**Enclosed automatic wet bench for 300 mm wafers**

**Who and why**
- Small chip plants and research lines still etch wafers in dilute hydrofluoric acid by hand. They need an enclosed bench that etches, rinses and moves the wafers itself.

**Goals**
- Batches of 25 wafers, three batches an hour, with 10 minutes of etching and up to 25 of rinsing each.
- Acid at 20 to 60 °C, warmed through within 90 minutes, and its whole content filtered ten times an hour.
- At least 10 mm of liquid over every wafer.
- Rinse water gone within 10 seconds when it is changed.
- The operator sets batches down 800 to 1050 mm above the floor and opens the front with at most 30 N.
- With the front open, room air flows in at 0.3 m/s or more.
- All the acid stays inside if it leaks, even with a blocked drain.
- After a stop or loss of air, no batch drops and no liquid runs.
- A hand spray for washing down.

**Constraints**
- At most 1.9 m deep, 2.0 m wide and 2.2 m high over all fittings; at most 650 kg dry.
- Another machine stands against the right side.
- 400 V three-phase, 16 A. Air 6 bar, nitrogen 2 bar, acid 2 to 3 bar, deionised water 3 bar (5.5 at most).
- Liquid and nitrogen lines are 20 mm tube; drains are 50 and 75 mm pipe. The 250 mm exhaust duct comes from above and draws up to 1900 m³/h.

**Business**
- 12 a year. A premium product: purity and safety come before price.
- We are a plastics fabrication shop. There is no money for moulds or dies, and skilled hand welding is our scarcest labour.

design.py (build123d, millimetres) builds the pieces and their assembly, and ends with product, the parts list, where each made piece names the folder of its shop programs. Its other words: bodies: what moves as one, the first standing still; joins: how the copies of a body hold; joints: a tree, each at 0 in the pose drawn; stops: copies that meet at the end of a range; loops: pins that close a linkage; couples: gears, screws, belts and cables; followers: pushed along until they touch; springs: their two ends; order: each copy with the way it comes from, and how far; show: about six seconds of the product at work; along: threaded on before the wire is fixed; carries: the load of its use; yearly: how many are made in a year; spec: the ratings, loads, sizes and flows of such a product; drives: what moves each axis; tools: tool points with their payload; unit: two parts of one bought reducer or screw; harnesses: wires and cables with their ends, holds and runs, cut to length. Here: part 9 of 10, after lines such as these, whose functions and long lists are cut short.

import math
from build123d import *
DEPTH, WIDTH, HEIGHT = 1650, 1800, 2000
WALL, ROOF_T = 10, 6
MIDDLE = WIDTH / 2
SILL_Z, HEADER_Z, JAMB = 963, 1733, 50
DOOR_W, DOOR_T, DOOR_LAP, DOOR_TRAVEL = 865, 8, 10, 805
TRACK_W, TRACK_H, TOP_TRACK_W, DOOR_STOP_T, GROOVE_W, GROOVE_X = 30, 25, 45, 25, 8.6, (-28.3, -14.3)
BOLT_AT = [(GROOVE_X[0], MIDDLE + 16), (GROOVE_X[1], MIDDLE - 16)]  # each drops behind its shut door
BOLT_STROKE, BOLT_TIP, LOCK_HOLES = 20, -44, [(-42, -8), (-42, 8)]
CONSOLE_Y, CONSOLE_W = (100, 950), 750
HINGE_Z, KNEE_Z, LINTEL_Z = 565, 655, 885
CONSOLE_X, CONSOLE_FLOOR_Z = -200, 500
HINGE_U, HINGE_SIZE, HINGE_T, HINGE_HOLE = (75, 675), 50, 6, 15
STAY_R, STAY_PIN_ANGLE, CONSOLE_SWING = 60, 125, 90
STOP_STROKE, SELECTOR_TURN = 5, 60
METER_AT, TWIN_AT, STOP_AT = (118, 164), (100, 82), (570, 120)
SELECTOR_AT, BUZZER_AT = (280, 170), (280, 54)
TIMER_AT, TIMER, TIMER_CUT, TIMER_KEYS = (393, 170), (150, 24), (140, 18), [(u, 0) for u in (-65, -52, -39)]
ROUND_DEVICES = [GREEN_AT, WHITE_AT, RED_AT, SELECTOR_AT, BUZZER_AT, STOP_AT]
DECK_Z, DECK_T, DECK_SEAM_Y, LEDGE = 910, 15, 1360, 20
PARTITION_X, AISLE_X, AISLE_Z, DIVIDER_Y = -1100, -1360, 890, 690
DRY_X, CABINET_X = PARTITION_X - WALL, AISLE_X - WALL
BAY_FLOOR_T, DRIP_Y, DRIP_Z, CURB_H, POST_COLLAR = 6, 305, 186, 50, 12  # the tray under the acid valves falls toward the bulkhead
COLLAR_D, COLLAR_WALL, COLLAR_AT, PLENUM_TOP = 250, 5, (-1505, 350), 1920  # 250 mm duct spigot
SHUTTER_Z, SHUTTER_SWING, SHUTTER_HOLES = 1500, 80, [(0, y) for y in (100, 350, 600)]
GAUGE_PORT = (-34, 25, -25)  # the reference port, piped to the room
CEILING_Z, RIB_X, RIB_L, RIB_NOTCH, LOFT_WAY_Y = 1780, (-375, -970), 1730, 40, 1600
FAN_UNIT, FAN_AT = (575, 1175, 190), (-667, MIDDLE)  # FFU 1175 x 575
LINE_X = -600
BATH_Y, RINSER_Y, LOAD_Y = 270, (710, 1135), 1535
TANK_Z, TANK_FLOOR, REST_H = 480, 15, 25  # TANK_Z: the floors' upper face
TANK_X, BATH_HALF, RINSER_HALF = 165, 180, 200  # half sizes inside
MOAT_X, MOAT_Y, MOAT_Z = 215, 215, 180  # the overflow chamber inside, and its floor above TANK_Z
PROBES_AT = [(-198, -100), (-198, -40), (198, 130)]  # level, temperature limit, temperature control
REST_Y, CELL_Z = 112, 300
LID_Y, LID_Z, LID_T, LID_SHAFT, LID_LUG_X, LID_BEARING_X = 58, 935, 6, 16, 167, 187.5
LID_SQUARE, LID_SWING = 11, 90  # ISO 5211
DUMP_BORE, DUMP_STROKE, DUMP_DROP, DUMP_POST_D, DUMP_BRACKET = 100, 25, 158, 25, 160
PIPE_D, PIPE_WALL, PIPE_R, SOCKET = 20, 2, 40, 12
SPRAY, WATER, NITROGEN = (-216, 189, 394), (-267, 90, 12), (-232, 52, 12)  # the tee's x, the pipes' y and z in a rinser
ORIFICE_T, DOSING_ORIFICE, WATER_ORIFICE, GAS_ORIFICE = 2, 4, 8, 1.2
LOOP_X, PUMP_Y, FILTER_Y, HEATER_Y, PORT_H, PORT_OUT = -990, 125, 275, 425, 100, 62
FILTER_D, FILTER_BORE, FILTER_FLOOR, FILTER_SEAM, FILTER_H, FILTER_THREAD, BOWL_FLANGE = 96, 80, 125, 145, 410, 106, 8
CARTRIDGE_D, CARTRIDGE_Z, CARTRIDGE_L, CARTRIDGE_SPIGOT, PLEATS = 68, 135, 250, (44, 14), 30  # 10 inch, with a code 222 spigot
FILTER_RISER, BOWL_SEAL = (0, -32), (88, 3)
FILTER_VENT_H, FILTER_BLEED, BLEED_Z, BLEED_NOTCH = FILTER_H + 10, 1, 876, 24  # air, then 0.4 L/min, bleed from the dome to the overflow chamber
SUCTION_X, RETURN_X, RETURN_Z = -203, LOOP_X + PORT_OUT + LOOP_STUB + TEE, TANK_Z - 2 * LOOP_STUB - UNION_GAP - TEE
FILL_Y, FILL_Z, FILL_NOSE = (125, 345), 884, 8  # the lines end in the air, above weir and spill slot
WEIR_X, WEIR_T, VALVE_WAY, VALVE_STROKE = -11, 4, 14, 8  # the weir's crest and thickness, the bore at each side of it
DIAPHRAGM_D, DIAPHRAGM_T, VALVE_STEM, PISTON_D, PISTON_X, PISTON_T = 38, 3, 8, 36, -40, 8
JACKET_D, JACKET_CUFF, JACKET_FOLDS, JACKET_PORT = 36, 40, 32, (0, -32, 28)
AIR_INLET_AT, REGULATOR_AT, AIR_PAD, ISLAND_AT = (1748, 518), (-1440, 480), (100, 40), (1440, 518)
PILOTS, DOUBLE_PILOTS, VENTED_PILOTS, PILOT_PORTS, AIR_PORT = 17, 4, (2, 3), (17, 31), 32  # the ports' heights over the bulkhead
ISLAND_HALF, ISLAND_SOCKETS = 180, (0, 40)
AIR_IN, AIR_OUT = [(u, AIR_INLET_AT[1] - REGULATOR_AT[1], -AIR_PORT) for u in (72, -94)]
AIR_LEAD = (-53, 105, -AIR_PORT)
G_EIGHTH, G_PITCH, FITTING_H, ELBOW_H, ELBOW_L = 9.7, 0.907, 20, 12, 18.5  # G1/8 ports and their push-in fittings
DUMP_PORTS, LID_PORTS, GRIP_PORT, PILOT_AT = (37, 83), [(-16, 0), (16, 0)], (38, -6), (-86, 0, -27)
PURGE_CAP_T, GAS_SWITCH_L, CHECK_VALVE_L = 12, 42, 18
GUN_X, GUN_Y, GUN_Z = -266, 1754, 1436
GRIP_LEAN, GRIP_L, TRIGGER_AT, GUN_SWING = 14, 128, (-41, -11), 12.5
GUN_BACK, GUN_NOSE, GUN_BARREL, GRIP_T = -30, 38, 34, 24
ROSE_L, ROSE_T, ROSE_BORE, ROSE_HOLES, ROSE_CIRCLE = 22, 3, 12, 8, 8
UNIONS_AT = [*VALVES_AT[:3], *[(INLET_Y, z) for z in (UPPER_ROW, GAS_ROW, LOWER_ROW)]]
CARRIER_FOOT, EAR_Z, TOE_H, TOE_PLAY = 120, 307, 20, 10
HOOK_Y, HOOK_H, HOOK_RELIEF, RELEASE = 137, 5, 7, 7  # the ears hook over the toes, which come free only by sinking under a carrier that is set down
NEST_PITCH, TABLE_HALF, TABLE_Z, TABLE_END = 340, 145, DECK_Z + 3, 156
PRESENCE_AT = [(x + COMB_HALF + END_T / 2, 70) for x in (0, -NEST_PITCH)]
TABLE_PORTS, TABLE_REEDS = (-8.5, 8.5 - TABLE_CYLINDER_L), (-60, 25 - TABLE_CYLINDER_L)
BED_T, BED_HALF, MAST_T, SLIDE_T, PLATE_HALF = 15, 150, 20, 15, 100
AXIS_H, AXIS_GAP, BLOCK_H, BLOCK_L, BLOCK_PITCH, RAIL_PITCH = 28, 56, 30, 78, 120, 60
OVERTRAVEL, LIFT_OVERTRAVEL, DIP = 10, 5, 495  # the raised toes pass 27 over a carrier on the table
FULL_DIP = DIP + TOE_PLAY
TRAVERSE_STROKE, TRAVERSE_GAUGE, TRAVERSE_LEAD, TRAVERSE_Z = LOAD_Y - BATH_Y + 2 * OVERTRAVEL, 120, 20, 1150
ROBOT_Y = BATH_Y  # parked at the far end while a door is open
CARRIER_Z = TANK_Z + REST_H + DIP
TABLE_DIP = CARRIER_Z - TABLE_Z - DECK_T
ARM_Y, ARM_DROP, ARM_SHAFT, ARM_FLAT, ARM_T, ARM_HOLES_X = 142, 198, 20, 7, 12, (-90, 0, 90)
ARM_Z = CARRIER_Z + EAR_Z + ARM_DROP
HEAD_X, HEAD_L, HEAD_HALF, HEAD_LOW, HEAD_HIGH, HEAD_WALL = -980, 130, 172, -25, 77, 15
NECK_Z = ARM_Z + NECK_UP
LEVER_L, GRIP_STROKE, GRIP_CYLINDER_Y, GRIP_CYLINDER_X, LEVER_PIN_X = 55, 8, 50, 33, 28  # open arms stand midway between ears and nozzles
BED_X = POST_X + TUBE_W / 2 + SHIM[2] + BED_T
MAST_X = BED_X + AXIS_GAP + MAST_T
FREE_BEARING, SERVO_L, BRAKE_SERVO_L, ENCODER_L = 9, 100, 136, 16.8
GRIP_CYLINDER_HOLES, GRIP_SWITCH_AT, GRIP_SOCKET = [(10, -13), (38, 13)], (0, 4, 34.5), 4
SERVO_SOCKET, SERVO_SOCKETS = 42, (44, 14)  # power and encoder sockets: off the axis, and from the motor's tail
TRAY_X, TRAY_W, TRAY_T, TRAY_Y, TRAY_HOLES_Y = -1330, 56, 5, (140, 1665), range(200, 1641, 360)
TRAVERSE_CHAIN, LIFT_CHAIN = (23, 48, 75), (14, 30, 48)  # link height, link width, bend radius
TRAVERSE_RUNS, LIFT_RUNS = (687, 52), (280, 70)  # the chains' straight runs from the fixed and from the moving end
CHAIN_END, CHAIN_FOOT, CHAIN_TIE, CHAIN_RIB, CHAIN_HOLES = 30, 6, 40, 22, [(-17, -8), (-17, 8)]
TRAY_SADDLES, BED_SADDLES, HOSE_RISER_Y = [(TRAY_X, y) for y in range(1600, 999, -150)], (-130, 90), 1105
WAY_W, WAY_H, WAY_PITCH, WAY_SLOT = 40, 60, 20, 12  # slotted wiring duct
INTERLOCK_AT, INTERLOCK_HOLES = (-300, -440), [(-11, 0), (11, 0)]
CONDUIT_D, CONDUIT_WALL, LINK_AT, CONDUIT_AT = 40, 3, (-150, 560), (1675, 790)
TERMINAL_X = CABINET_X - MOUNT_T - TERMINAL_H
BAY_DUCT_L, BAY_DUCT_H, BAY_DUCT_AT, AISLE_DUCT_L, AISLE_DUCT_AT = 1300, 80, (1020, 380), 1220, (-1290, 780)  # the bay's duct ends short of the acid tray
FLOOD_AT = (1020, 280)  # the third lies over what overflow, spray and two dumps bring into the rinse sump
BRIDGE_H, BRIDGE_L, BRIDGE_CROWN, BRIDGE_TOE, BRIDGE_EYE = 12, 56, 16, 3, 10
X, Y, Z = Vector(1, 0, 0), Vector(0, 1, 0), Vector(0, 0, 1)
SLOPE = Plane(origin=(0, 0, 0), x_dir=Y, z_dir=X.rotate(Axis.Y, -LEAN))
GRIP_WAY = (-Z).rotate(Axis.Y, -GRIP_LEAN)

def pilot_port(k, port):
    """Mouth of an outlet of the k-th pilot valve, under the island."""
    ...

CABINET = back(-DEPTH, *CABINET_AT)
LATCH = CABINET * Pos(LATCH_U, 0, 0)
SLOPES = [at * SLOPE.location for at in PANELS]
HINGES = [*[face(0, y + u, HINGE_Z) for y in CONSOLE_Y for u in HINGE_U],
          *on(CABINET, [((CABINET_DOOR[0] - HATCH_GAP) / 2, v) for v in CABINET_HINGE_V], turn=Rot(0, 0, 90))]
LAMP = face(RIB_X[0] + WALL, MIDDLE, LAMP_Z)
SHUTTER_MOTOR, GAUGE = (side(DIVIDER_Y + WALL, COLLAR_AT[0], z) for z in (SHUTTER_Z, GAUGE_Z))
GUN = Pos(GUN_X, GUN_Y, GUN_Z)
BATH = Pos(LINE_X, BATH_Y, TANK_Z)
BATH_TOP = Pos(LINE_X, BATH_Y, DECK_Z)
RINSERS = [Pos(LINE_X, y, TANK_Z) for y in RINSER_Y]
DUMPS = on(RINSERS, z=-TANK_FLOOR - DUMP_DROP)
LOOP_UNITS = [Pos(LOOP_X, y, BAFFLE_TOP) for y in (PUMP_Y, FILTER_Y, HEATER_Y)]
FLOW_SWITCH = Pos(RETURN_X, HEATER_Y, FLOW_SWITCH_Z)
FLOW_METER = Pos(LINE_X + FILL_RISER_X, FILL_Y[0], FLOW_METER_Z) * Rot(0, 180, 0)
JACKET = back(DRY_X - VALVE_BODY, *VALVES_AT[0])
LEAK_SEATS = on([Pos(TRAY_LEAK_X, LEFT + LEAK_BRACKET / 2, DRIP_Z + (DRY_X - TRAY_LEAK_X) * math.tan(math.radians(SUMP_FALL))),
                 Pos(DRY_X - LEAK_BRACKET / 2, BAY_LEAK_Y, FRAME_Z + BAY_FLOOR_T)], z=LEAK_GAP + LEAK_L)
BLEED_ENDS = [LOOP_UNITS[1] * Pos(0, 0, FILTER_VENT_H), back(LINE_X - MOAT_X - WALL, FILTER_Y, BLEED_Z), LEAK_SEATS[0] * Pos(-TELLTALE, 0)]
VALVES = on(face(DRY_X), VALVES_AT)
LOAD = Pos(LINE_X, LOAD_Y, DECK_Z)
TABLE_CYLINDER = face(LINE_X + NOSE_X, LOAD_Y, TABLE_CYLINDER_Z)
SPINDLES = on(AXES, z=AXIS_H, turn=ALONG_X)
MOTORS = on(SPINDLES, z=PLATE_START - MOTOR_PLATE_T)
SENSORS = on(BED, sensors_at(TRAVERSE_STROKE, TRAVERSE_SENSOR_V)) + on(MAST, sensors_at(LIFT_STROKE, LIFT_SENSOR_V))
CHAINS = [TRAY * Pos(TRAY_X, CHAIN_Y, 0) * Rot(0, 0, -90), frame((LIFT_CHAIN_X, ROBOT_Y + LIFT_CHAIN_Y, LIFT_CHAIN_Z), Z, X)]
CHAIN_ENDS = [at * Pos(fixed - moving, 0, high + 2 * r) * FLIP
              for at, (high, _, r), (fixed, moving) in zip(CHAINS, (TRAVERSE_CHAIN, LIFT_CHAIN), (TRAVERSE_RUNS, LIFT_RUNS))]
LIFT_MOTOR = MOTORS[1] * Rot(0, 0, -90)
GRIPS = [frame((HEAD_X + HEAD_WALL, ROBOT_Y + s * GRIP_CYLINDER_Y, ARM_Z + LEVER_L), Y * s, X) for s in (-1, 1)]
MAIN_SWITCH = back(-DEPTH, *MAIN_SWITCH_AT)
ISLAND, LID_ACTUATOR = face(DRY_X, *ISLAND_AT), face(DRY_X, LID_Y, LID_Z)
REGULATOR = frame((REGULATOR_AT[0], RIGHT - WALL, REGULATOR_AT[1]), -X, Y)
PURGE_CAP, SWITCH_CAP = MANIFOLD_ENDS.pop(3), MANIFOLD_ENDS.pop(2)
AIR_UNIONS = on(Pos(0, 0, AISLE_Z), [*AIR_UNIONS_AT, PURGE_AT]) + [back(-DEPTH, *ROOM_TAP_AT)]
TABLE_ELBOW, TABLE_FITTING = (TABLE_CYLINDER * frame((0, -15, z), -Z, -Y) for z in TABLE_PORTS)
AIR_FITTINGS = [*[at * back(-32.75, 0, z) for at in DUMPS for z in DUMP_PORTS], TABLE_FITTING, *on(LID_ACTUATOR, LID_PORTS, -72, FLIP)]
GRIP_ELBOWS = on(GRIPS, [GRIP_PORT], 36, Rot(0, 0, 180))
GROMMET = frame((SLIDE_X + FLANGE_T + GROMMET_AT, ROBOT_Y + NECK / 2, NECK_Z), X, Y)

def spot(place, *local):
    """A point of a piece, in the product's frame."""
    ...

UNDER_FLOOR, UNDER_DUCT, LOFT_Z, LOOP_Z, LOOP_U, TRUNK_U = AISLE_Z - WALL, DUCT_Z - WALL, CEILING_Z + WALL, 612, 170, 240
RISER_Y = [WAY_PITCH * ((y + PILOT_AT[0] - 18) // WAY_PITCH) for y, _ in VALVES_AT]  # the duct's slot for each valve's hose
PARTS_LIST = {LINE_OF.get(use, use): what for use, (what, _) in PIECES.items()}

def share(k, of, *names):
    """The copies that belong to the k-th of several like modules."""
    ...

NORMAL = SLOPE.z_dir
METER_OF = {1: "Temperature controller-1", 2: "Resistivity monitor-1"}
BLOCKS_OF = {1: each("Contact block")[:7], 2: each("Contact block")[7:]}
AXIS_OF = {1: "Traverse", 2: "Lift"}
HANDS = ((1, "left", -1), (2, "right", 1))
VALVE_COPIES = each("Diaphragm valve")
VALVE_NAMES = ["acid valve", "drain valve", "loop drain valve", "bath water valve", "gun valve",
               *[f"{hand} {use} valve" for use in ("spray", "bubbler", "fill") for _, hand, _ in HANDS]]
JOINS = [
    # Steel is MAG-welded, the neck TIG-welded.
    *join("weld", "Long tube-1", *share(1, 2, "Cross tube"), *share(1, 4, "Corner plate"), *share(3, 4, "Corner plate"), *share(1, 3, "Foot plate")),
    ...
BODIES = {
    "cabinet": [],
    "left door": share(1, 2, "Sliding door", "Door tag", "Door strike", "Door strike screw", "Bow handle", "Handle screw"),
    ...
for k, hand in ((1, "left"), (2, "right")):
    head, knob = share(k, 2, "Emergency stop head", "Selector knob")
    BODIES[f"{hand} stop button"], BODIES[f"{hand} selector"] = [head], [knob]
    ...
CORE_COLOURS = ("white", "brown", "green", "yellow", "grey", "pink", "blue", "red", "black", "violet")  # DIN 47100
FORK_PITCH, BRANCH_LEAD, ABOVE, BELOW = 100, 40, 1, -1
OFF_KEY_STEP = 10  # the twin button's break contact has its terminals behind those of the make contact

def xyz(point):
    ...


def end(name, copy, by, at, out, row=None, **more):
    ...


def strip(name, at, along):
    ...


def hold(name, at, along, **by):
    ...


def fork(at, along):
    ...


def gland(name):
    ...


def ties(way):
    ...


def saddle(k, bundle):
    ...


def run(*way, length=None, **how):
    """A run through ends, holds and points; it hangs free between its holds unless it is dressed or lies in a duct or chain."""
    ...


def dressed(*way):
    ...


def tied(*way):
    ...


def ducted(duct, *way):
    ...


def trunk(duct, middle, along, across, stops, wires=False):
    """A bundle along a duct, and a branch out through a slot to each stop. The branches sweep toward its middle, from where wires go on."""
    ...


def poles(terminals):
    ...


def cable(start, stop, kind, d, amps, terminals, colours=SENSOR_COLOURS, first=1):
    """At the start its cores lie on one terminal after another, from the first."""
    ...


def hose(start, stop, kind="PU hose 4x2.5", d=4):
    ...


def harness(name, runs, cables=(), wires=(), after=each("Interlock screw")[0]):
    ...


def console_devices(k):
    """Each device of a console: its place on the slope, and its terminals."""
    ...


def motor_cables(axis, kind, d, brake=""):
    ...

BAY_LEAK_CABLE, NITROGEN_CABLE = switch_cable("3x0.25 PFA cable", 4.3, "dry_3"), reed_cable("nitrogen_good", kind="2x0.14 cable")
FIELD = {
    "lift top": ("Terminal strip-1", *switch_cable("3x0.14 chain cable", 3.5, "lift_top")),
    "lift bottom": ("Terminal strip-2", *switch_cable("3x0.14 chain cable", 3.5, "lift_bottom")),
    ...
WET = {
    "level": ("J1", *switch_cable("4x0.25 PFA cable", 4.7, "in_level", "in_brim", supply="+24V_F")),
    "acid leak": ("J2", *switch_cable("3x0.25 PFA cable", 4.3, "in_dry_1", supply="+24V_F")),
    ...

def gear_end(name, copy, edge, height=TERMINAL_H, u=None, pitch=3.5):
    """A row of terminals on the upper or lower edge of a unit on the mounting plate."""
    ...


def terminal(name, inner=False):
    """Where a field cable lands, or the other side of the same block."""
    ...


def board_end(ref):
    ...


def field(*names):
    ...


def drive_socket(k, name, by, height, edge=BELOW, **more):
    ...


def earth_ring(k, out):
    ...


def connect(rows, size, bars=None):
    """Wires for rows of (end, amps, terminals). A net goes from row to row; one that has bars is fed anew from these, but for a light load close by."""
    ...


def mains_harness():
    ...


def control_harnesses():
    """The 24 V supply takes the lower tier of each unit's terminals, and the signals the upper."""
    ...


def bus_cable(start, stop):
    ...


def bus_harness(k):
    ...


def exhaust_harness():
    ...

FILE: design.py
def interlock_harness():
    tie, stop = ties("interlock")[0], terminal("interlock")
    switch = end("interlock", "Cabinet interlock-1", "lead", spot(CABINET, INTERLOCK_AT[0] + 18, INTERLOCK_AT[1], -2 * WALL - 7), -Y)
    x, y, z = switch.at.X, tie.at.Y, tie.at.Z
    return harness("Cabinet", [dressed(switch, (x, y, switch.at.Z), (x, y, z), tie, (TERMINAL_X, y, z), stop.at - Z * 60, stop)], field("interlock"))


def loft_harness():
    rear, way, front, top = ties("loft rear"), ties("loft side"), ties("loft front"), gland("loft")
    names = ("fan", "fan control", "lamp", "left lock", "right lock")
    fan_end = FAN_AT[1] + FAN_UNIT[1] / 2
    fans = [end(name, "Fan filter unit-1", "ferrule", (x, fan_end, LOFT_Z + 90), Y, X, pitch=5) for name, x in zip(names, (-790, -750))]
    lamp = end("lamp", "Lamp-1", "lead", spot(LAMP, 520, 0, 32), Y)
    locks = [end(name, f"Door lock-{k}", "M12 8", (x - 34, y, LOFT_Z + 45), -X) for k, (name, (x, y)) in enumerate(zip(names[3:], BOLT_AT), 1)]
    runs = [*[run(stop, stop.at + Z * 50, (TERMINAL_X - 5, top.at.Y, top.at.Z), top) for stop in map(terminal, names)],
            tied(top, gland("ceiling"), (rear[0].at.X, top.at.Y, top.at.Z), rear[0].at - Y * 70, *rear, (rear[-1].at.X, LOFT_WAY_Y, rear[-1].at.Z), *way,
                 (front[0].at.X, LOFT_WAY_Y, front[0].at.Z), *front),
            *[run(way[0], (stop.at.X, LOFT_WAY_Y, way[0].at.Z + 20), stop.at + Y * 50, stop) for stop in fans],
            dressed(way[-1], way[-1].at + X * 45, lamp.at + (58, 110, 0), lamp.at + Y * 45, lamp),
            *[dressed(front[-1], front[-1].at - Y * 25, (front[-1].at.X, stop.at.Y, stop.at.Z), stop) for stop in locks]]
    return harness("Loft", runs, field(*names))


def loop_harness():
    way, wet, floor, wall = ties("loop"), ties("pump"), gland("power"), gland("loop")
    heater = end("heater", "Inline heater-1", "lead", spot(LOOP_UNITS[2], 0, 50, 445), Y)
    pump, split = end("pump", "Pump-1", "lead", spot(LOOP_UNITS[0], -48, 0, 55), -X), fork(wall.at + X * 35, X)
    flow = end("loop flow", "Flow sensor-2", "lead", spot(FLOW_SWITCH, 0, 40, 55), Y)
    pipe_tie = hold("pipe tie", spot(FLOW_SWITCH, 0, PIPE_D / 2 + 2.5, 150), Z, tie="Heater pipe-1")
    runs = [*[run(terminal(name), floor) for name in ("heater", "pump", "loop flow")],
            run(split, split.at + X * 40, pipe_tie.at + (0, 12, 60), pipe_tie, pipe_tie.at - Z * 30, flow.at + (0, 45, 55), flow.at + Y * 45, flow),
            run(floor, (floor.at.X, floor.at.Y, way[0].at.Z), *way[:2], (way[1].at.X, wall.at.Y, way[1].at.Z), way[2], wall, split),
            run(split, (heater.at.X, wall.at.Y, wall.at.Z), heater.at + Y * 45, heater),
            run(split, split.at + X * 40, split.at + (40, 0, -90), wet[0].at + Y * 60, *wet, (wet[0].at.X, PUMP_Y, wet[0].at.Z), (wet[0].at.X, PUMP_Y, pump.at.Z), pump)]
    return harness("Loop", runs, field("heater", "pump", "loop flow"))


def probe_lead(name, copy, k, out):
    return end(name, copy, "lead", spot(BATH_TOP, *PROBES_AT[k], 26) + out * 7, out)


def bath_sensor_harness():
    floor, (*way, turn, riser), wall = gland("bath sensors"), ties("bath"), gland("bath")
    probes = [probe_lead("level", "Level sensor-1", 0, -X), probe_lead("limit probe", "Temperature probe-1", 1, -X)]
    flow, split = end("flow", "Flow sensor-1", "lead", spot(FLOW_METER, 0, 40, 55), Y), fork(wall.at + X * 25, X)
    runs = [*[run(stop, floor) for stop in (board_end("J1"), terminal("flow"), terminal("limit probe"))],
            run(floor, floor.at - Z * 125, way[0].at + (0, 100, -4), *way, (way[-1].at.X, turn.at.Y, turn.at.Z), turn, wall, split,
                (riser.at.X, riser.at.Y, wall.at.Z), riser),
            run(split, flow, length=70), *[run(riser, riser.at + Z * 50, (riser.at.X + 10, stop.at.Y, stop.at.Z + 4), stop) for stop in probes]]
    return harness("Bath sensors", runs, field("level", "flow", "limit probe"))

def table_sensor_harness():
    floor, bay, wall, deck = gland("table sensors"), ties("table bay"), gland("table"), ties("table")
    nests = [end(name, f"Presence sensor-{k}", "lead", spot(LOAD, x, y + 9, -48), Y) for k, (name, (x, y)) in enumerate(zip(("front nest", "rear nest"), PRESENCE_AT), 1)]
    reeds = [end(name, "Table cylinder-1", "lead", spot(TABLE_CYLINDER, 20, 0, z), Y) for name, z in zip(("table out", "table in"), TABLE_REEDS)]
    names, split = [stop.name for stop in nests + reeds], fork(wall.at + X * 30, X)
    runs = [*[run(board_end(WET[name][0]), floor) for name in names],
            tied(floor, floor.at - Z * 70, floor.at + (50, 0, -70), bay[0].at - X * 40, bay[0], (bay[1].at.X, bay[0].at.Y, bay[0].at.Z), *bay[1:],
                 (bay[-1].at.X, wall.at.Y, wall.at.Z), wall),
            run(wall, split, *deck), dressed(split, (reeds[1].at.X, wall.at.Y, wall.at.Z), reeds[1].at + Y * 35, reeds[1]),
            *[dressed(tie, tie.at + X * 20, (stop.at.X, tie.at.Y, stop.at.Z), stop) for tie, stop in zip(deck, (nests[1], reeds[0], nests[0]))]]
    return harness("Table sensors", runs, field(*names))


def bay_sensor_harness():
    floor, (bay, high, low, foot), (*across, wall), riser = gland("leak sensors"), ties("leak"), ties("tray leak"), ties("nitrogen")[0]
    acid, spill = (end(name, f"Leak sensor-{k}", "lead", spot(seat, 0, 0, 32), Z) for name, k, seat in zip(("acid leak", "bay leak"), (1, 3), LEAK_SEATS))
    flood = end("water leak", "Leak sensor-2", "lead", (DRY_X - 26, FLOOD_AT[0], FLOOD_AT[1] + 7), Z)
    gas = end("nitrogen", "Nitrogen switch-1", "lead", spot(SWITCH_CAP, 0, 0, PURGE_CAP_T + GAS_SWITCH_L), -Y)
    x, z = flood.at.X, BAY_DUCT_AT[1]
    entry = (low.at.X, low.at.Y, z)
    runs = [*[run(stop, floor) for stop in (board_end("J2"), board_end("J3"), terminal("bay"))],
            tied(floor, floor.at - Z * 75, bay.at - (0, 80, 20), bay, bay.at + Y * 60, high.at + Z * 70, high, low),
            ducted("Bay duct-1", low, entry, (x, flood.at.Y, z), flood), run(low, foot, spill),
            ducted("Bay duct-1", low, entry, (x - LEDGE, BAY_DUCT_AT[0] - BAY_DUCT_L / 2 - LEDGE, z), across[0]),
            run(*across, (x, wall.at.Y + LEDGE, across[0].at.Z), (wall.at.X, wall.at.Y, across[0].at.Z), wall, acid),
            ducted("Bay duct-1", low, entry, (x, riser.at.Y, z), riser), run(riser, (riser.at.X, riser.at.Y, gas.at.Z), (gas.at.X, riser.at.Y, gas.at.Z), gas)]
    shared = [cable("bay terminals", spill.name, *BAY_LEAK_CABLE), cable("bay terminals", gas.name, *NITROGEN_CABLE, first=4)]
    return harness("Bay sensors", runs, field("acid leak", "water leak") + shared)


def island_harness():
    floor, (down, along, wall) = gland("island"), ties("island")
    socket = drive_socket(1, "drive bus", "RJ45", 152, fitted_in_place=True)
    bus, supply = (end(name, "Pilot valve island-1", "M12 4", spot(ISLAND, u, 51, -24), Z, keyed=code)
                   for name, u, code in zip(("island bus", "island"), ISLAND_SOCKETS, ("D-coded", "A-coded")))
    dump = end("air dump", "Air service unit-1", "M12 5", spot(REGULATOR, *AIR_LEAD), Z, fitted_in_place=True)
    runs = [*[run(stop, floor) for stop in (socket, terminal("island"), terminal("air dump"))],
            run(floor, floor.at - Z * 105, (down.at.X, down.at.Y, floor.at.Z - 105), down), run(down, bus), run(down, supply),
            run(floor, floor.at - Z * 80, floor.at + (0, 70, -80), along.at - Y * 50, along, along.at + Y * 70, wall.at + Z * 90, wall, dump)]
    return harness("Island", runs, [bus_cable(socket, bus), *field("island", "air dump")])


def union_end(k, edge):
    return end(f"union {k}", f"Air union-{k}", "fitting", spot(AIR_UNIONS[k - 1], 0, 0, 14 if edge == ABOVE else -20), Z * edge)


def fitting_end(k):
    return end(f"fitting {k}", f"Air fitting-{k}", "fitting", spot(AIR_FITTINGS[k - 1], 0, 0, FITTING_H), Plane(AIR_FITTINGS[k - 1]).z_dir)


def elbow_end(copy, place):
    return end(copy.lower().replace("-", " "), copy, "fitting", spot(place, ELBOW_L, 0, ELBOW_H), Plane(place).x_dir)


def air_harness():
    valves = [end(f"valve {k}", VALVE_COPIES[k - 1], "fitting", spot(place, *PILOT_AT), -Y) for k, place in enumerate(VALVES, 1)]
    unions, fittings, elbow = [union_end(k, BELOW) for k in (1, 2, 3, 4)], [fitting_end(k) for k in (1, 2, 3, 4, 5)], elbow_end("Table elbow-1", TABLE_ELBOW)
    served = [fittings[:2], fittings[2:4], [fittings[4], elbow], unions[2:], *[[stop] for stop in unions[:2] + valves]]
    lines = [(end(f"pilot {k + 1}{'AB'[port]}", "Pilot valve island-1", "fitting", spot(ISLAND, *pilot_port(k, port)), -Z), stop)
             for k, stops in enumerate(served) for port, stop in enumerate(stops)]
    pilots, riser, table = ties("pilots"), ties("aisle air"), ties("table air")
    pilots[VALVE_NAMES.index("loop drain valve")].entry["after"] = "Bay duct-1"  # looped while the corner is open; the hose is pushed through it
    sides = [(y, tie.at.Z > BAY_DUCT_AT[1]) for tie, y in zip(pilots, RISER_Y)]
    columns = [sorted((tie for tie, own in zip(pilots, sides) if own == column), key=lambda tie: tie.at.Z) for column in sorted(set(sides)) if column[0] > DRIP_Y]
    walls = [gland(name) for name in ("left dump", "right dump", "table air")]
    lane = Vector(DRY_X - PILOT_PORTS[0], 1230, BAY_DUCT_AT[1])
    forks, runs = trunk("Bay duct-1", lane, Y, Z, [*[start for start, _ in lines], *[column[0] for column in columns], riser[0]])
    for wall in walls:
        start = min((node for node in forks if abs(node.at.Y - wall.at.Y) > 2 * BRANCH_LEAD), key=lambda node: abs(node.at.Y - wall.at.Y - WAY_PITCH))
        runs.append(ducted("Bay duct-1", start, (lane.X - 5, wall.at.Y, lane.Z), (lane.X - 5, wall.at.Y, wall.at.Z), wall))
    near, far = ties("acid pilots")
    runs += [ducted("Bay duct-1", forks[0], near), run(near, far),
             *[run(start, (tie.at.X, tie.at.Y, lane.Z), tie) for start, tie in zip((far, near, far, near), pilots)]]
    barrel = [hold(f"cylinder tie {k}", spot(TABLE_CYLINDER, 0, -15.5, z), X, tie="Table cylinder-1") for k, z in enumerate((-290, -150), 1)]
    runs += [*[run(*column) for column in columns if len(column) > 1],
             *[run(tie, (stop.at.X, tie.at.Y, stop.at.Z), stop) for tie, stop in zip(pilots, valves)],
             tied(*riser), *[run(riser[1], riser[1].at + Z * 70, (stop.at.X, stop.at.Y, riser[1].at.Z + 70), stop) for stop in unions],
             *[run(wall, tie) for wall, tie in zip(walls, ties("dumps"))], *[run(ties("dumps")[k // 2], stop) for k, stop in enumerate(fittings[:4])],
             run(walls[2], walls[2].at + X * 45, walls[2].at + (45, 0, 50), table[0].at - Z * 35, *table, fittings[4]),
             run(table[1], table[1].at + (0, -10, 60), barrel[0].at - X * 45, *barrel, elbow)]
    wet = [*fittings, elbow, *valves[:4]]
    return harness("Air", runs, [hose(start, stop, "PFA hose 4x2.5" if stop in wet else "PU hose 4x2.5") for start, stop in lines])


def supply_hoses():
    inlet = end("inlet", "Air inlet-1", "fitting", (22 - DEPTH, *AIR_INLET_AT), X)
    raw, clean = end("unit in", "Air service unit-1", "fitting", spot(REGULATOR, *AIR_IN), -X), end("unit out", "Air service unit-1", "fitting", spot(REGULATOR, *AIR_OUT), X)
    island, tie = end("island air", "Pilot valve island-1", "fitting", spot(ISLAND, ISLAND_HALF + 10, 0, -AIR_PORT), Y), ties("air")[0]
    needle, cabinet = elbow_end("Purge valve-1", PURGE_CAP * Pos(0, 0, PURGE_CAP_T)), union_end(5, BELOW)
    gauge, room = end("reference", "Exhaust sensor-1", "fitting", spot(GAUGE, *GAUGE_PORT), -X), end("room", "Air union-6", "fitting", spot(AIR_UNIONS[5], 0, 0, -20), X)
    return [harness("Air supply", [run(inlet, raw)], [hose(inlet, raw, "PU hose 8x6", 8)]),
            harness("Island air", [run(clean, tie, (island.at.X, tie.at.Y, tie.at.Z), island)], [hose(clean, island, "PU hose 8x6", 8)]),
            harness("Cabinet purge", [run(needle, (cabinet.at.X, cabinet.at.Y, needle.at.Z), cabinet)], [hose(needle, cabinet)]),
            harness("Room pressure", [run(gauge, *ties("room"), room)], [hose(gauge, room)])]


def acid_hoses():
    dome, chamber, mouth = (end(f"bleed {k}", f"Bleed fitting-{k}", "fitting", spot(at, 0, 0, FITTING_H), Plane(at).z_dir) for k, at in enumerate(BLEED_ENDS, 1))
    port = end("leak port", "Feed jacket-1", "fitting", spot(JACKET, *JACKET_PORT), -Z)
    return [harness("Filter bleed", [run(dome, (dome.at.X, FILTER_Y, BLEED_Z), chamber)], [hose(dome, chamber, "PFA hose 4x2.5")]),
            harness("Jacket drain", [run(port, mouth)], [hose(port, mouth, "PFA hose 4x2.5")])]


def lid_air_harness():
    x, z = AISLE_DUCT_AT[0], LID_Z
    unions, fittings = [union_end(k, ABOVE) for k in (3, 4)], [fitting_end(k) for k in (6, 7)]
    first, last = fork((x, unions[0].at.Y - BRANCH_LEAD, z), Y), fork((x, 400, z), Y)
    runs = [*[ducted("Aisle duct-1", stop, (stop.at.X, stop.at.Y, z), (x, stop.at.Y, z), first) for stop in unions], ducted("Aisle duct-1", first, last),
            *[ducted("Aisle duct-1", last, (x, stop.at.Y, z), stop) for stop in fittings]]
    return harness("Lid air", runs, map(hose, unions, fittings))


def motor_plugs(axis, place, length, mouth):
    return [end(f"{axis} {name}", f"{axis.title()} motor-1", by, spot(place, 11 * mouth, SERVO_SOCKET, z - length), Plane(place).x_dir * mouth)
            for name, by, z in zip(("motor", "encoder"), ("M17 6", "M12 4"), SERVO_SOCKETS)]


def drive_plugs(k):
    axis = AXIS_OF[k].lower()
    return [drive_socket(k, f"{axis} drive power", "ferrule", 85),
            drive_socket(k, f"{axis} drive encoder", "D-sub 9", 120, fitted_in_place=True, keyed="a label with its axis")]


def limit_lead(name, k, out):
    return end(name, f"Limit sensor-{k}", "lead", spot(SENSORS[k - 1], 0, 0, 8) + out * 15, out)


def aisle_harness():
    wall, (near, far), spur = gland("aisle"), ties("aisle"), ties("earth")[0]
    x, z = near.at.X, near.at.Z
    earth = gear_end("earth bar", "Earth terminals-1", BELOW, pitch=6)
    post, bed = earth_ring(2, -Z), earth_ring(3, Y)
    left, right = limit_lead("left limit", 1, -Y), limit_lead("right limit", 2, Y)
    lid = end("lid", "Lid actuator-1", "lead", spot(LID_ACTUATOR, 0, -24, -72), -X)
    split, blocks = fork((AISLE_X + 8, wall.at.Y, wall.at.Z), X), [*map(terminal, ("left limit", "right limit", "lid")), earth]
    runs = [*[run(stop, (stop.at.X, wall.at.Y, wall.at.Z), wall) for stop in drive_plugs(1)],
            *[run(stop, stop.at - Z * 35, wall.at + (-45, 0, 50), wall.at - X * 45, wall) for stop in blocks], run(wall, split),
            *[run(split, tie, length=102) for tie in (near, spur)], ducted("Aisle duct-1", near, far),
            *[run(far, (x, stop.at.Y, z), stop.at - Z * 60, stop) for stop in motor_plugs("traverse", MOTORS[0], SERVO_L, -1)],
            dressed(far, (x, lid.at.Y, lid.at.Z), lid), dressed(spur, (post.at.X, post.at.Y, spur.at.Z), post),
            *[dressed(tie, (stop.at.X, (stop.at + stop.way * reach).Y, tie.at.Z), stop.at + stop.way * reach, stop)
              for tie, stop, reach in ((far, left, 55), (spur, right, 20), (spur, bed, 30))]]
    wires = [["PE", f"earth bar.{k}", f"{stop.name}.1", "4 mm2 green-yellow", 0] for k, stop in enumerate((post, bed), 1)]
    return harness("Aisle", runs, motor_cables("traverse", "4x0.75 screened cable", 7) + field("left limit", "right limit", "lid"), wires)


def chain_run(k):
    (high, _, r), straights, name = (TRAVERSE_CHAIN, LIFT_CHAIN)[k - 1], (TRAVERSE_RUNS, LIFT_RUNS)[k - 1], AXIS_OF[k]
    fixed, moving = (hold(copy.lower()[:-2], spot(place, -CHAIN_TIE, 0, high / 2), Plane(place).x_dir, tie=copy)
                     for place, copy in ((CHAINS[k - 1], f"{name} chain-1"), (CHAIN_ENDS[k - 1], f"{name} chain end-1")))
    return fixed, moving, run(fixed, moving, length=round(sum(straights) + 2 * CHAIN_TIE + math.pi * r), chain=True)


def mast_harness():
    wall, side_tie, (down, along), head = gland("mast"), ties("lift motor")[0], ties("mast sensors"), gland("head")
    (tray_end, arm_end, traverse), (foot, top, lift) = chain_run(1), chain_run(2)
    tray, riser = [saddle(k, 15) for k in (1, 2, 3, 4, 5)], [saddle(k, 8) for k in (6, 7)]
    upper, middle, lower, lowest, across, drop, crown = (saddle(k, bundle) for k, bundle in enumerate((3.5, 3.5, 3.5, 3.5, 7, 8.5, 12), 8))
    unions, elbows = [union_end(k, ABOVE) for k in (1, 2)], [elbow_end(f"Grip elbow-{k}", place) for k, place in enumerate(GRIP_ELBOWS, 1)]
    reeds = [end(f"{hand} grip", f"Grip cylinder-{k}", "M8 3", spot(GRIPS[k - 1], *GRIP_SWITCH_AT) - Y * s * GRIP_SOCKET, -Y * s, exit=xyz(X),
                 fitted_in_place=True, keyed="a label with its side") for k, hand, s in HANDS]  # angled plugs, wired on once the cables are through the neck
    grommet = hold("neck grommet", GROMMET.position, Y, by="Neck grommet-1")
    switches, edge = ("lift top", "lift bottom", "left grip", "right grip"), ROBOT_Y - PLATE_HALF - 22
    runs = [*[run(stop, (stop.at.X, stop.at.Y, side_tie.at.Z - 105), side_tie.at - Z * 105, side_tie) for stop in drive_plugs(2)],
            run(side_tie, (side_tie.at.X, wall.at.Y, wall.at.Z), wall),
            *[run(stop, (stop.at.X, stop.at.Y, along.at.Z), along) for stop in map(terminal, switches)],
            tied(along, (down.at.X, down.at.Y, along.at.Z), down, down.at + Z * 40, wall.at + (-50, 0, -45), wall.at - X * 50, wall),
            tied(wall, wall.at + X * 82, tray[0].at + Y * 60, *tray, tray_end), traverse,
            *[run(stop, riser[0]) for stop in unions], run(*riser, (TRAY_X, HOSE_RISER_Y, tray[-1].at.Z), tray[-1]),
            run(arm_end, (TRAY_X, crown.at.Y - 15, arm_end.at.Z), crown.at - Z * 55, crown),
            *[run(crown, crown.at + Z * 30, stop.at + (-68, 8, -82), stop.at - X * 68, stop) for stop in motor_plugs("lift", LIFT_MOTOR, BRAKE_SERVO_L, 1)],
            run(arm_end, arm_end.at + Y * 45, across.at + Y * 40, across),
            run(limit_lead("lift top", 3, -Z), upper), run(limit_lead("lift bottom", 4, Z), lowest, lower, middle),
            *[run(tie, (tie.at.X, tie.at.Y, across.at.Z + up), (tie.at.X, edge, across.at.Z + up), (across.at.X, edge, across.at.Z), across)
              for tie, up in ((upper, 5), (middle, -5))],
            run(arm_end, (TRAY_X, drop.at.Y, arm_end.at.Z), drop.at + Z * 55, drop, drop.at - Z * 65, foot.at - Z * 40, foot), lift,
            run(top, (top.at.X, top.at.Y, NECK_Z), (grommet.at.X, top.at.Y, NECK_Z), grommet, (grommet.at.X, ROBOT_Y - 5, NECK_Z), head),
            *[run(head, head.at + X * 40, stop.at + stop.way * 28, stop) for stop in elbows],
            *[run(head, head.at + X * 70, stop.at + stop.way * 15 + X * 48, stop) for stop in reeds]]
    return harness("Mast", runs, [*motor_cables("lift", "6x0.75 screened chain cable", 8, "5:brake_p 6:brake_n"), *field(*switches), *map(hose, unions, elbows)])


def console_runs(k):
    """From the back of a console over its hinge, and from the cable's stripped end to each device."""
    hand, slope, depth = ("Left", "Right")[k - 1], SLOPES[k - 1], -WALL - BRIDGE_H - 4
    fixed, (swing, low, high, near, far) = ties(f"{hand} back")[-1], ties(f"{hand} panel")
    blocks = dict(zip([TWIN_AT] * (k == 1) + ROUND_DEVICES, BLOCKS_OF[k]))
    rear = {METER_AT: (METER_OF[k], -68), TIMER_AT: (f"Process timer-{k}", -55)}
    jacket = strip(f"{hand.lower()} console", swing.at + Y * 30, Y)
    jacket.entry["body"] = f"{hand.lower()} console"
    corner = Vector(swing.at.X, low.at.Y, LOOP_Z)
    runs = [run(fixed, fixed.at - Y * 130, swing.at - Y * 130, swing), run(swing, jacket),
            dressed(jacket, corner, corner + Z * 35, low, high, spot(slope, TRUNK_U, STOP_AT[1], depth), near, far)]
    rows = [(jacket, 0.3, FIELD[jacket.name][4])]
    for name, ((u, v), terminals) in console_devices(k).items():
        if (u, v) in rear:
            copy, back_z = rear[u, v]
            stop = end(f"{name} {k}", copy, "ferrule", spot(slope, u, v + 10 * (name == "meter"), back_z), -NORMAL, Y, pitch=7)
            way = ([(TRUNK_U, 141, depth), (162, 141, depth), (162, 141, back_z - 25)] if name == "meter"
                   else [(u, STOP_AT[1], depth), (u, STOP_AT[1], back_z - 25)])
            runs.append(dressed(high if name == "meter" else near, *[spot(slope, *p) for p in way], stop.at - NORMAL * 20, stop))
        else:
            toward, tier_z = math.copysign(1, TRUNK_U - u), depth - OFF_KEY_STEP * (name == "off key")
            stop = end(f"{name} {k}", blocks[u, v], "ferrule", spot(slope, u + 15 * toward, v, tier_z), Y * toward, SLOPE.y_dir, pitch=8)
            runs.append(dressed(far, stop) if name == "stop" else dressed(low if v < 95 else high, spot(slope, TRUNK_U, v, depth), stop))
        rows.append((stop, 0.3, terminals))
    cores = {net: CORE_COLOURS[n % len(CORE_COLOURS)] for n, (_, net) in enumerate(poles(FIELD[jacket.name][4]))}
    return runs, connect(rows, lambda net, _: f"0.25 mm2 {cores[net]}")


def console_harness():
    bay, left, right = ties("consoles")[0], ties("Left back"), ties("Right back")
    (left_runs, left_wires), (right_runs, right_wires) = console_runs(1), console_runs(2)
    runs = [*[run(terminal(name), gland(name), gland(name).at - Z * 110, bay.at + (0, -110, -45), bay) for name in ("left console", "right console")],
            ducted("Console conduit-1", bay, bay.at + Y * 40, (bay.at.X, *CONDUIT_AT), (CONSOLE_X + 70, *CONDUIT_AT), right[0].at + Y * 60, right[0]),
            run(*right), run(right[1], right[1].at - Y * 60, *[(LINK_AT[0], y, LINK_AT[1]) for y in (CONSOLE_Y[1] + 200, CONSOLE_Y[1] - 160)], left[0].at + Y * 50, *left),
            *left_runs, *right_runs]
    return harness("Consoles", runs, field("left console", "right console"), left_wires + right_wires, after="Stay screw-2")


def meter_run(k, wall):
    """From the gland in a console's back, in a loop over the hinge, to its meter."""
    fixed, swing = ties(("Left meter", "Right meter")[k - 1])
    inputs = end("meter", METER_OF[k], "ferrule", spot(SLOPES[k - 1], METER_AT[0], METER_AT[1] - 22.3, -55), -SLOPE.y_dir, Y, pitch=4.5)
    return run(wall, wall.at + X * 55, fixed.at + (15, 60, 0), fixed, fixed.at - Y * 110, swing.at - Y * 110, swing,
               swing.at + Y * 45, swing.at + (-50, 45, 35), inputs.at + inputs.way * 60, inputs)


def probe_harness():
    probe, drop, wall = probe_lead("control probe", "Temperature probe-2", 2, X), ties("probe")[0], gland("probe")
    runs = [run(probe, (drop.at.X, probe.at.Y, probe.at.Z), drop, (drop.at.X, wall.at.Y, wall.at.Z), wall), meter_run(1, wall)]
    lead_cable = cable(probe.name, "meter", "3x0.25 screened PFA cable", 4.5, 0, "5:bath_a 6:bath_b 7:bath_c", ("white", "red", "red"))
    return harness("Bath probe", runs, [lead_cable], after="Stay screw-2")


def cell_harness():
    under, wall = ties("cell"), gland("cells")
    cells = [end(f"cell {k}", f"Resistivity cell-{k}", "lead", spot(place, TANK_X + WALL + 32, 0, CELL_Z), X) for k, place in enumerate(RINSERS, 1)]
    split = fork(wall.at - X * 30, X)
    runs = [run(cells[0], cells[0].at + X * 40, *under, under[1].at + Y * 90, split.at - X * 55, split), run(cells[1], split, wall), meter_run(2, wall)]
    leads = [cable(f"cell {k}", "meter", "4x0.14 screened PFA cable", 4.5, 0, f"A{k}:cell_{k}_inner B{k}:cell_{k}_outer C{k}:cell_{k}_warm D{k}:cell_{k}_common") for k in (1, 2)]
    return harness("Resistivity cells", runs, leads, after="Stay screw-2")


HARNESSES = [mains_harness(), *control_harnesses(), bus_harness(1), bus_harness(2), interlock_harness(), exhaust_harness(), loft_harness(), loop_harness(),
             bath_sensor_harness(), table_sensor_harness(), bay_sensor_harness(), island_harness(), aisle_harness(), mast_harness(),
             console_harness(), probe_harness(), cell_harness(), air_harness(), lid_air_harness(), *supply_hoses(), *acid_hoses()]


# ---- Joints and drives

def joint(name, kind, base, at, axis, span=None, moves=None, **more):
    return {"name": name, "type": kind, "on": base, "moves": moves or name, "at": list(at), "axis": list(axis), **({"range": list(span)} if span else {}), **more}


def stop(name, at, *between):
    return {"joint": name, "at": at, "between": list(between)}


def drive(name, fixed, moving, rated, peak, speed, **more):
    return {"joint": name, "by": [fixed, moving], "rated": rated, "peak": peak, "speed": speed, **more}


def screw_force(torque, lead_mm):
    """Newtons from a servo's N m through a ball screw of 90% efficiency."""
    return round(2000 * math.pi * 0.9 * torque / lead_mm)


def flow(liquid, bar, inlet, outlet, valve=None, opened=VALVE_STROKE, **more):
    return {"of": liquid, "bar": bar, "in": xyz(inlet), "out": xyz(outlet), **({"open": {valve: opened}, "shut": {valve: 0}} if valve else {}), **more}


def scene(seconds, **moves):
    return {"move": {name.replace("_", " "): value for name, value in moves.items()}, "seconds": seconds}


ACID_IN, ACID_OUT, LOOP_OUT, SPRAY_IN, NITROGEN_IN, FILL_IN = [(-DEPTH, *at) for at in UNIONS_AT]
ACID_MOUTH, WATER_MOUTH = [(LINE_X - MOAT_X - WALL / 2, y, FILL_Z) for y in FILL_Y]
RINSER_FEEDS = {"spray": ("water", 5.5, SPRAY_IN, SPRAY, 12), "fill": ("water", 5.5, FILL_IN, WATER, WATER_ORIFICE),
                "bubbler": ("nitrogen", 2, NITROGEN_IN, NITROGEN, GAS_ORIFICE)}
FLOWS = [
    flow("water", 5.5, GUN.position + GRIP_WAY * (GRIP_L - 20), spot(GUN, GUN_NOSE + ROSE_L - 6, 0, 0), "gun lever", GUN_SWING),
    flow("acid", 2, ACID_IN, ACID_MOUTH, "acid valve", bore=DOSING_ORIFICE), flow("water", 5.5, SPRAY_IN, WATER_MOUTH, "bath water valve", bore=DOSING_ORIFICE),
    flow("acid", 1.2, spot(BATH, SUCTION_X, PUMP_Y - BATH_Y, MOAT_Z - WALL / 2), spot(LOOP_UNITS[1], *FILTER_RISER, FILTER_FLOOR - 5), bore=12),  # by the pump to the membrane
    flow("acid", 1.2, spot(LOOP_UNITS[1], 0, 0, CARTRIDGE_Z), spot(BATH, 0, 0, -TANK_FLOOR / 2), bore=12),  # from it by the heater
    flow("acid", 0.1, spot(BATH, 0, 0, -TANK_FLOOR / 2), ACID_OUT, "drain valve", bore=12),
    flow("acid", 0.1, spot(LOOP_UNITS[1], *FILTER_RISER, FILTER_FLOOR - 5), LOOP_OUT, "loop drain valve", bore=12),
    *[flow(liquid, bar, inlet, spot(RINSERS[k - 1], 0, y, z), f"{hand} {use} valve", bore=needed)
      for k, hand, _ in HANDS for use, (liquid, bar, inlet, (_, y, z), needed) in RINSER_FEEDS.items()],
]
SHOW = [
    scene(0.1, left_selector=SELECTOR_TURN), scene(0.4, table=NEST_PITCH, acid_valve=VALVE_STROKE, fan=360), scene(0.3, table=0, acid_valve=0, fan=720),
    scene(0.3, right_door=DOOR_TRAVEL, shutter=45), scene(0.3, left_door=DOOR_TRAVEL),
    # The robot sets the carrier on the table, unhooks and opens its arms, and takes it up again.
    scene(0.6, traverse=LOAD_Y - ROBOT_Y), scene(0.2, lift=-TABLE_DIP, lid=LID_SWING), scene(0.1, lift=-TABLE_DIP - RELEASE, carrier=RELEASE),
    scene(0.2, left_grip=GRIP_STROKE, right_grip=GRIP_STROKE), scene(0.2, left_grip=0, right_grip=0),
    scene(0.1, lift=-TABLE_DIP, carrier=0), scene(0.2, lift=0),
    # Etch
    scene(0.6, traverse=0), scene(0.3, lift=-DIP, pump=720), scene(0.3, lift=0, pump=1440),
    # Rinse: fill, bubble, dump and spray
    scene(0.5, traverse=RINSER_Y[1] - ROBOT_Y, right_fill_valve=VALVE_STROKE), scene(0.5, lift=-DIP, lid=0, right_bubbler_valve=VALVE_STROKE),
    scene(0.2, left_dump=DUMP_STROKE, right_dump=DUMP_STROKE, right_spray_valve=VALVE_STROKE, right_fill_valve=0, right_bubbler_valve=0),
    scene(0.5, lift=0, left_dump=0, right_dump=0, right_spray_valve=0), scene(0.4, traverse=0),
    # The doors are shut and bolted as for automatic work, then freed for the next lot.
    scene(0.3, left_door=0, left_selector=0), scene(0.1, left_bolt=BOLT_STROKE, right_bolt=BOLT_STROKE),
    scene(0.1, left_bolt=0, right_bolt=0), scene(0.3, right_door=0, shutter=0),
]
SERVO_TORQUE, SERVO_PEAK = 1.27, 3.8
TRAVERSE_RANGE = (BATH_Y - OVERTRAVEL - ROBOT_Y, LOAD_Y + OVERTRAVEL - ROBOT_Y)
LIFT_RANGE = (-FULL_DIP - LIFT_OVERTRAVEL, LIFT_OVERTRAVEL)

product = {
    "name": "Automatic wet bench",
    "yearly": 12,
    "pieces": {line: what if "bought" in what else {"folder": line.lower().replace(" ", "_"), **what} for line, what in PARTS_LIST.items()},
    "bodies": BODIES,
    "joins": JOINS,
    "joints": [
        joint("traverse", "slide", "cabinet", (BED_X + BLOCK_H, ROBOT_Y, TRAVERSE_Z), Y, TRAVERSE_RANGE, "mast"),
        joint("lift", "slide", "mast", (MAST_X + BLOCK_H, ROBOT_Y, NECK_Z), Z, LIFT_RANGE, "head", after={"traverse": RINSER_Y[0] - ROBOT_Y}),
        joint("traverse screw", "hinge", "cabinet", SPINDLES[0].position, Y),
        joint("lift screw", "hinge", "mast", SPINDLES[1].position, Z),
        *[joint(f"{hand} grip", "slide", "head", (HEAD_X + GRIP_CYLINDER_X, ROBOT_Y + s * ARM_Y, ARM_Z + LEVER_L), -Y * s, (0, GRIP_STROKE),
                after={"carrier": RELEASE}) for _, hand, s in HANDS],
        *[joint(f"{hand} arm", "hinge", "head", (HEAD_X + HEAD_L / 2, ROBOT_Y + s * ARM_Y, ARM_Z), X * s, (0, 8.4),
                after={"carrier": RELEASE}) for _, hand, s in HANDS],
        joint("carrier", "slide", "head", (LINE_X, ROBOT_Y, CARRIER_Z + EAR_Z), Z, (0, TOE_PLAY),
              holds_by="load"),  # its weight keeps it on the toes; once let go it stays behind
        joint("table", "slide", "cabinet", (LINE_X, LOAD_Y, TABLE_Z), X, (0, NEST_PITCH)),
        joint("lid", "hinge", "cabinet", (LINE_X, LID_Y, LID_Z), X, (0, LID_SWING), after={"traverse": RINSER_Y[0] - ROBOT_Y}),

        *[joint(f"{hand} dump", "slide", "cabinet", DUMPS[k - 1].position, -Z, (0, DUMP_STROKE)) for k, hand, _ in HANDS],
        joint("shutter", "hinge", "cabinet", (*COLLAR_AT, SHUTTER_Z), Y, (0, SHUTTER_SWING)),
        joint("fan", "hinge", "cabinet", (*FAN_AT, CEILING_Z + 125), Z),
        joint("pump", "hinge", "cabinet", spot(LOOP_UNITS[0], 0, 0, PORT_H), Z),
        *[joint(name, "slide", "cabinet", spot(place, PISTON_X, 0, PILOT_AT[2]), -Y, (0, VALVE_STROKE)) for name, place in zip(VALVE_NAMES, VALVES)],
        joint("right door", "slide", "cabinet", (GROOVE_X[1], MIDDLE, SILL_Z), Y, (0, DOOR_TRAVEL)),
        joint("left door", "slide", "cabinet", (GROOVE_X[0], MIDDLE, SILL_Z), Y, (0, DOOR_TRAVEL), after={"right door": DOOR_TRAVEL}),
        *[joint(f"{hand} bolt", "slide", "cabinet", (*BOLT_AT[k - 1], CEILING_Z), -Z, (0, BOLT_STROKE), after={"right door": DOOR_TRAVEL}) for k, hand, _ in HANDS],
        *[joint(f"{hand} console", "hinge", "cabinet", (HINGE_T, CONSOLE_Y[k - 1] + CONSOLE_W / 2, HINGE_Z), Y, (0, CONSOLE_SWING),
                holds_by=share(k, 2, "Console catch", "Catch strike")) for k, hand, _ in HANDS],
        *[joint(f"{hand} stop button", "slide", f"{hand} console", spot(SLOPES[k - 1], *STOP_AT, 18), -NORMAL, (0, STOP_STROKE),
                holds_by=share(k, 2, "Emergency stop body", "Emergency stop head")) for k, hand, _ in HANDS],
        *[joint(f"{hand} selector", "hinge", f"{hand} console", spot(SLOPES[k - 1], *SELECTOR_AT, 6), NORMAL, (0, SELECTOR_TURN),
                holds_by=share(k, 2, "Selector bezel", "Selector knob")) for k, hand, _ in HANDS],
        joint("cabinet door", "hinge", "cabinet", (HINGES[-1] * Pos(0, 0, HINGE_T)).position, Z, (0, 180), after={"cabinet latch": 90}),
        joint("cabinet latch", "hinge", "cabinet door", LATCH.position, X, (0, 90), holds_by=["Latch housing-1", "Latch spindle-1"]),
        joint("main switch", "hinge", "cabinet", MAIN_SWITCH.position, -X, (0, 90), holds_by=["Main switch plate-1", "Main switch knob-1"]),
        joint("gun lever", "hinge", "cabinet", (GUN_X + TRIGGER_AT[0], GUN_Y, GUN_Z + TRIGGER_AT[1]), -Y, (0, GUN_SWING)),
        joint("gun poppet", "slide", "cabinet", (GUN_X, GUN_Y, GUN_Z), -X, (0, 3)),
    ],
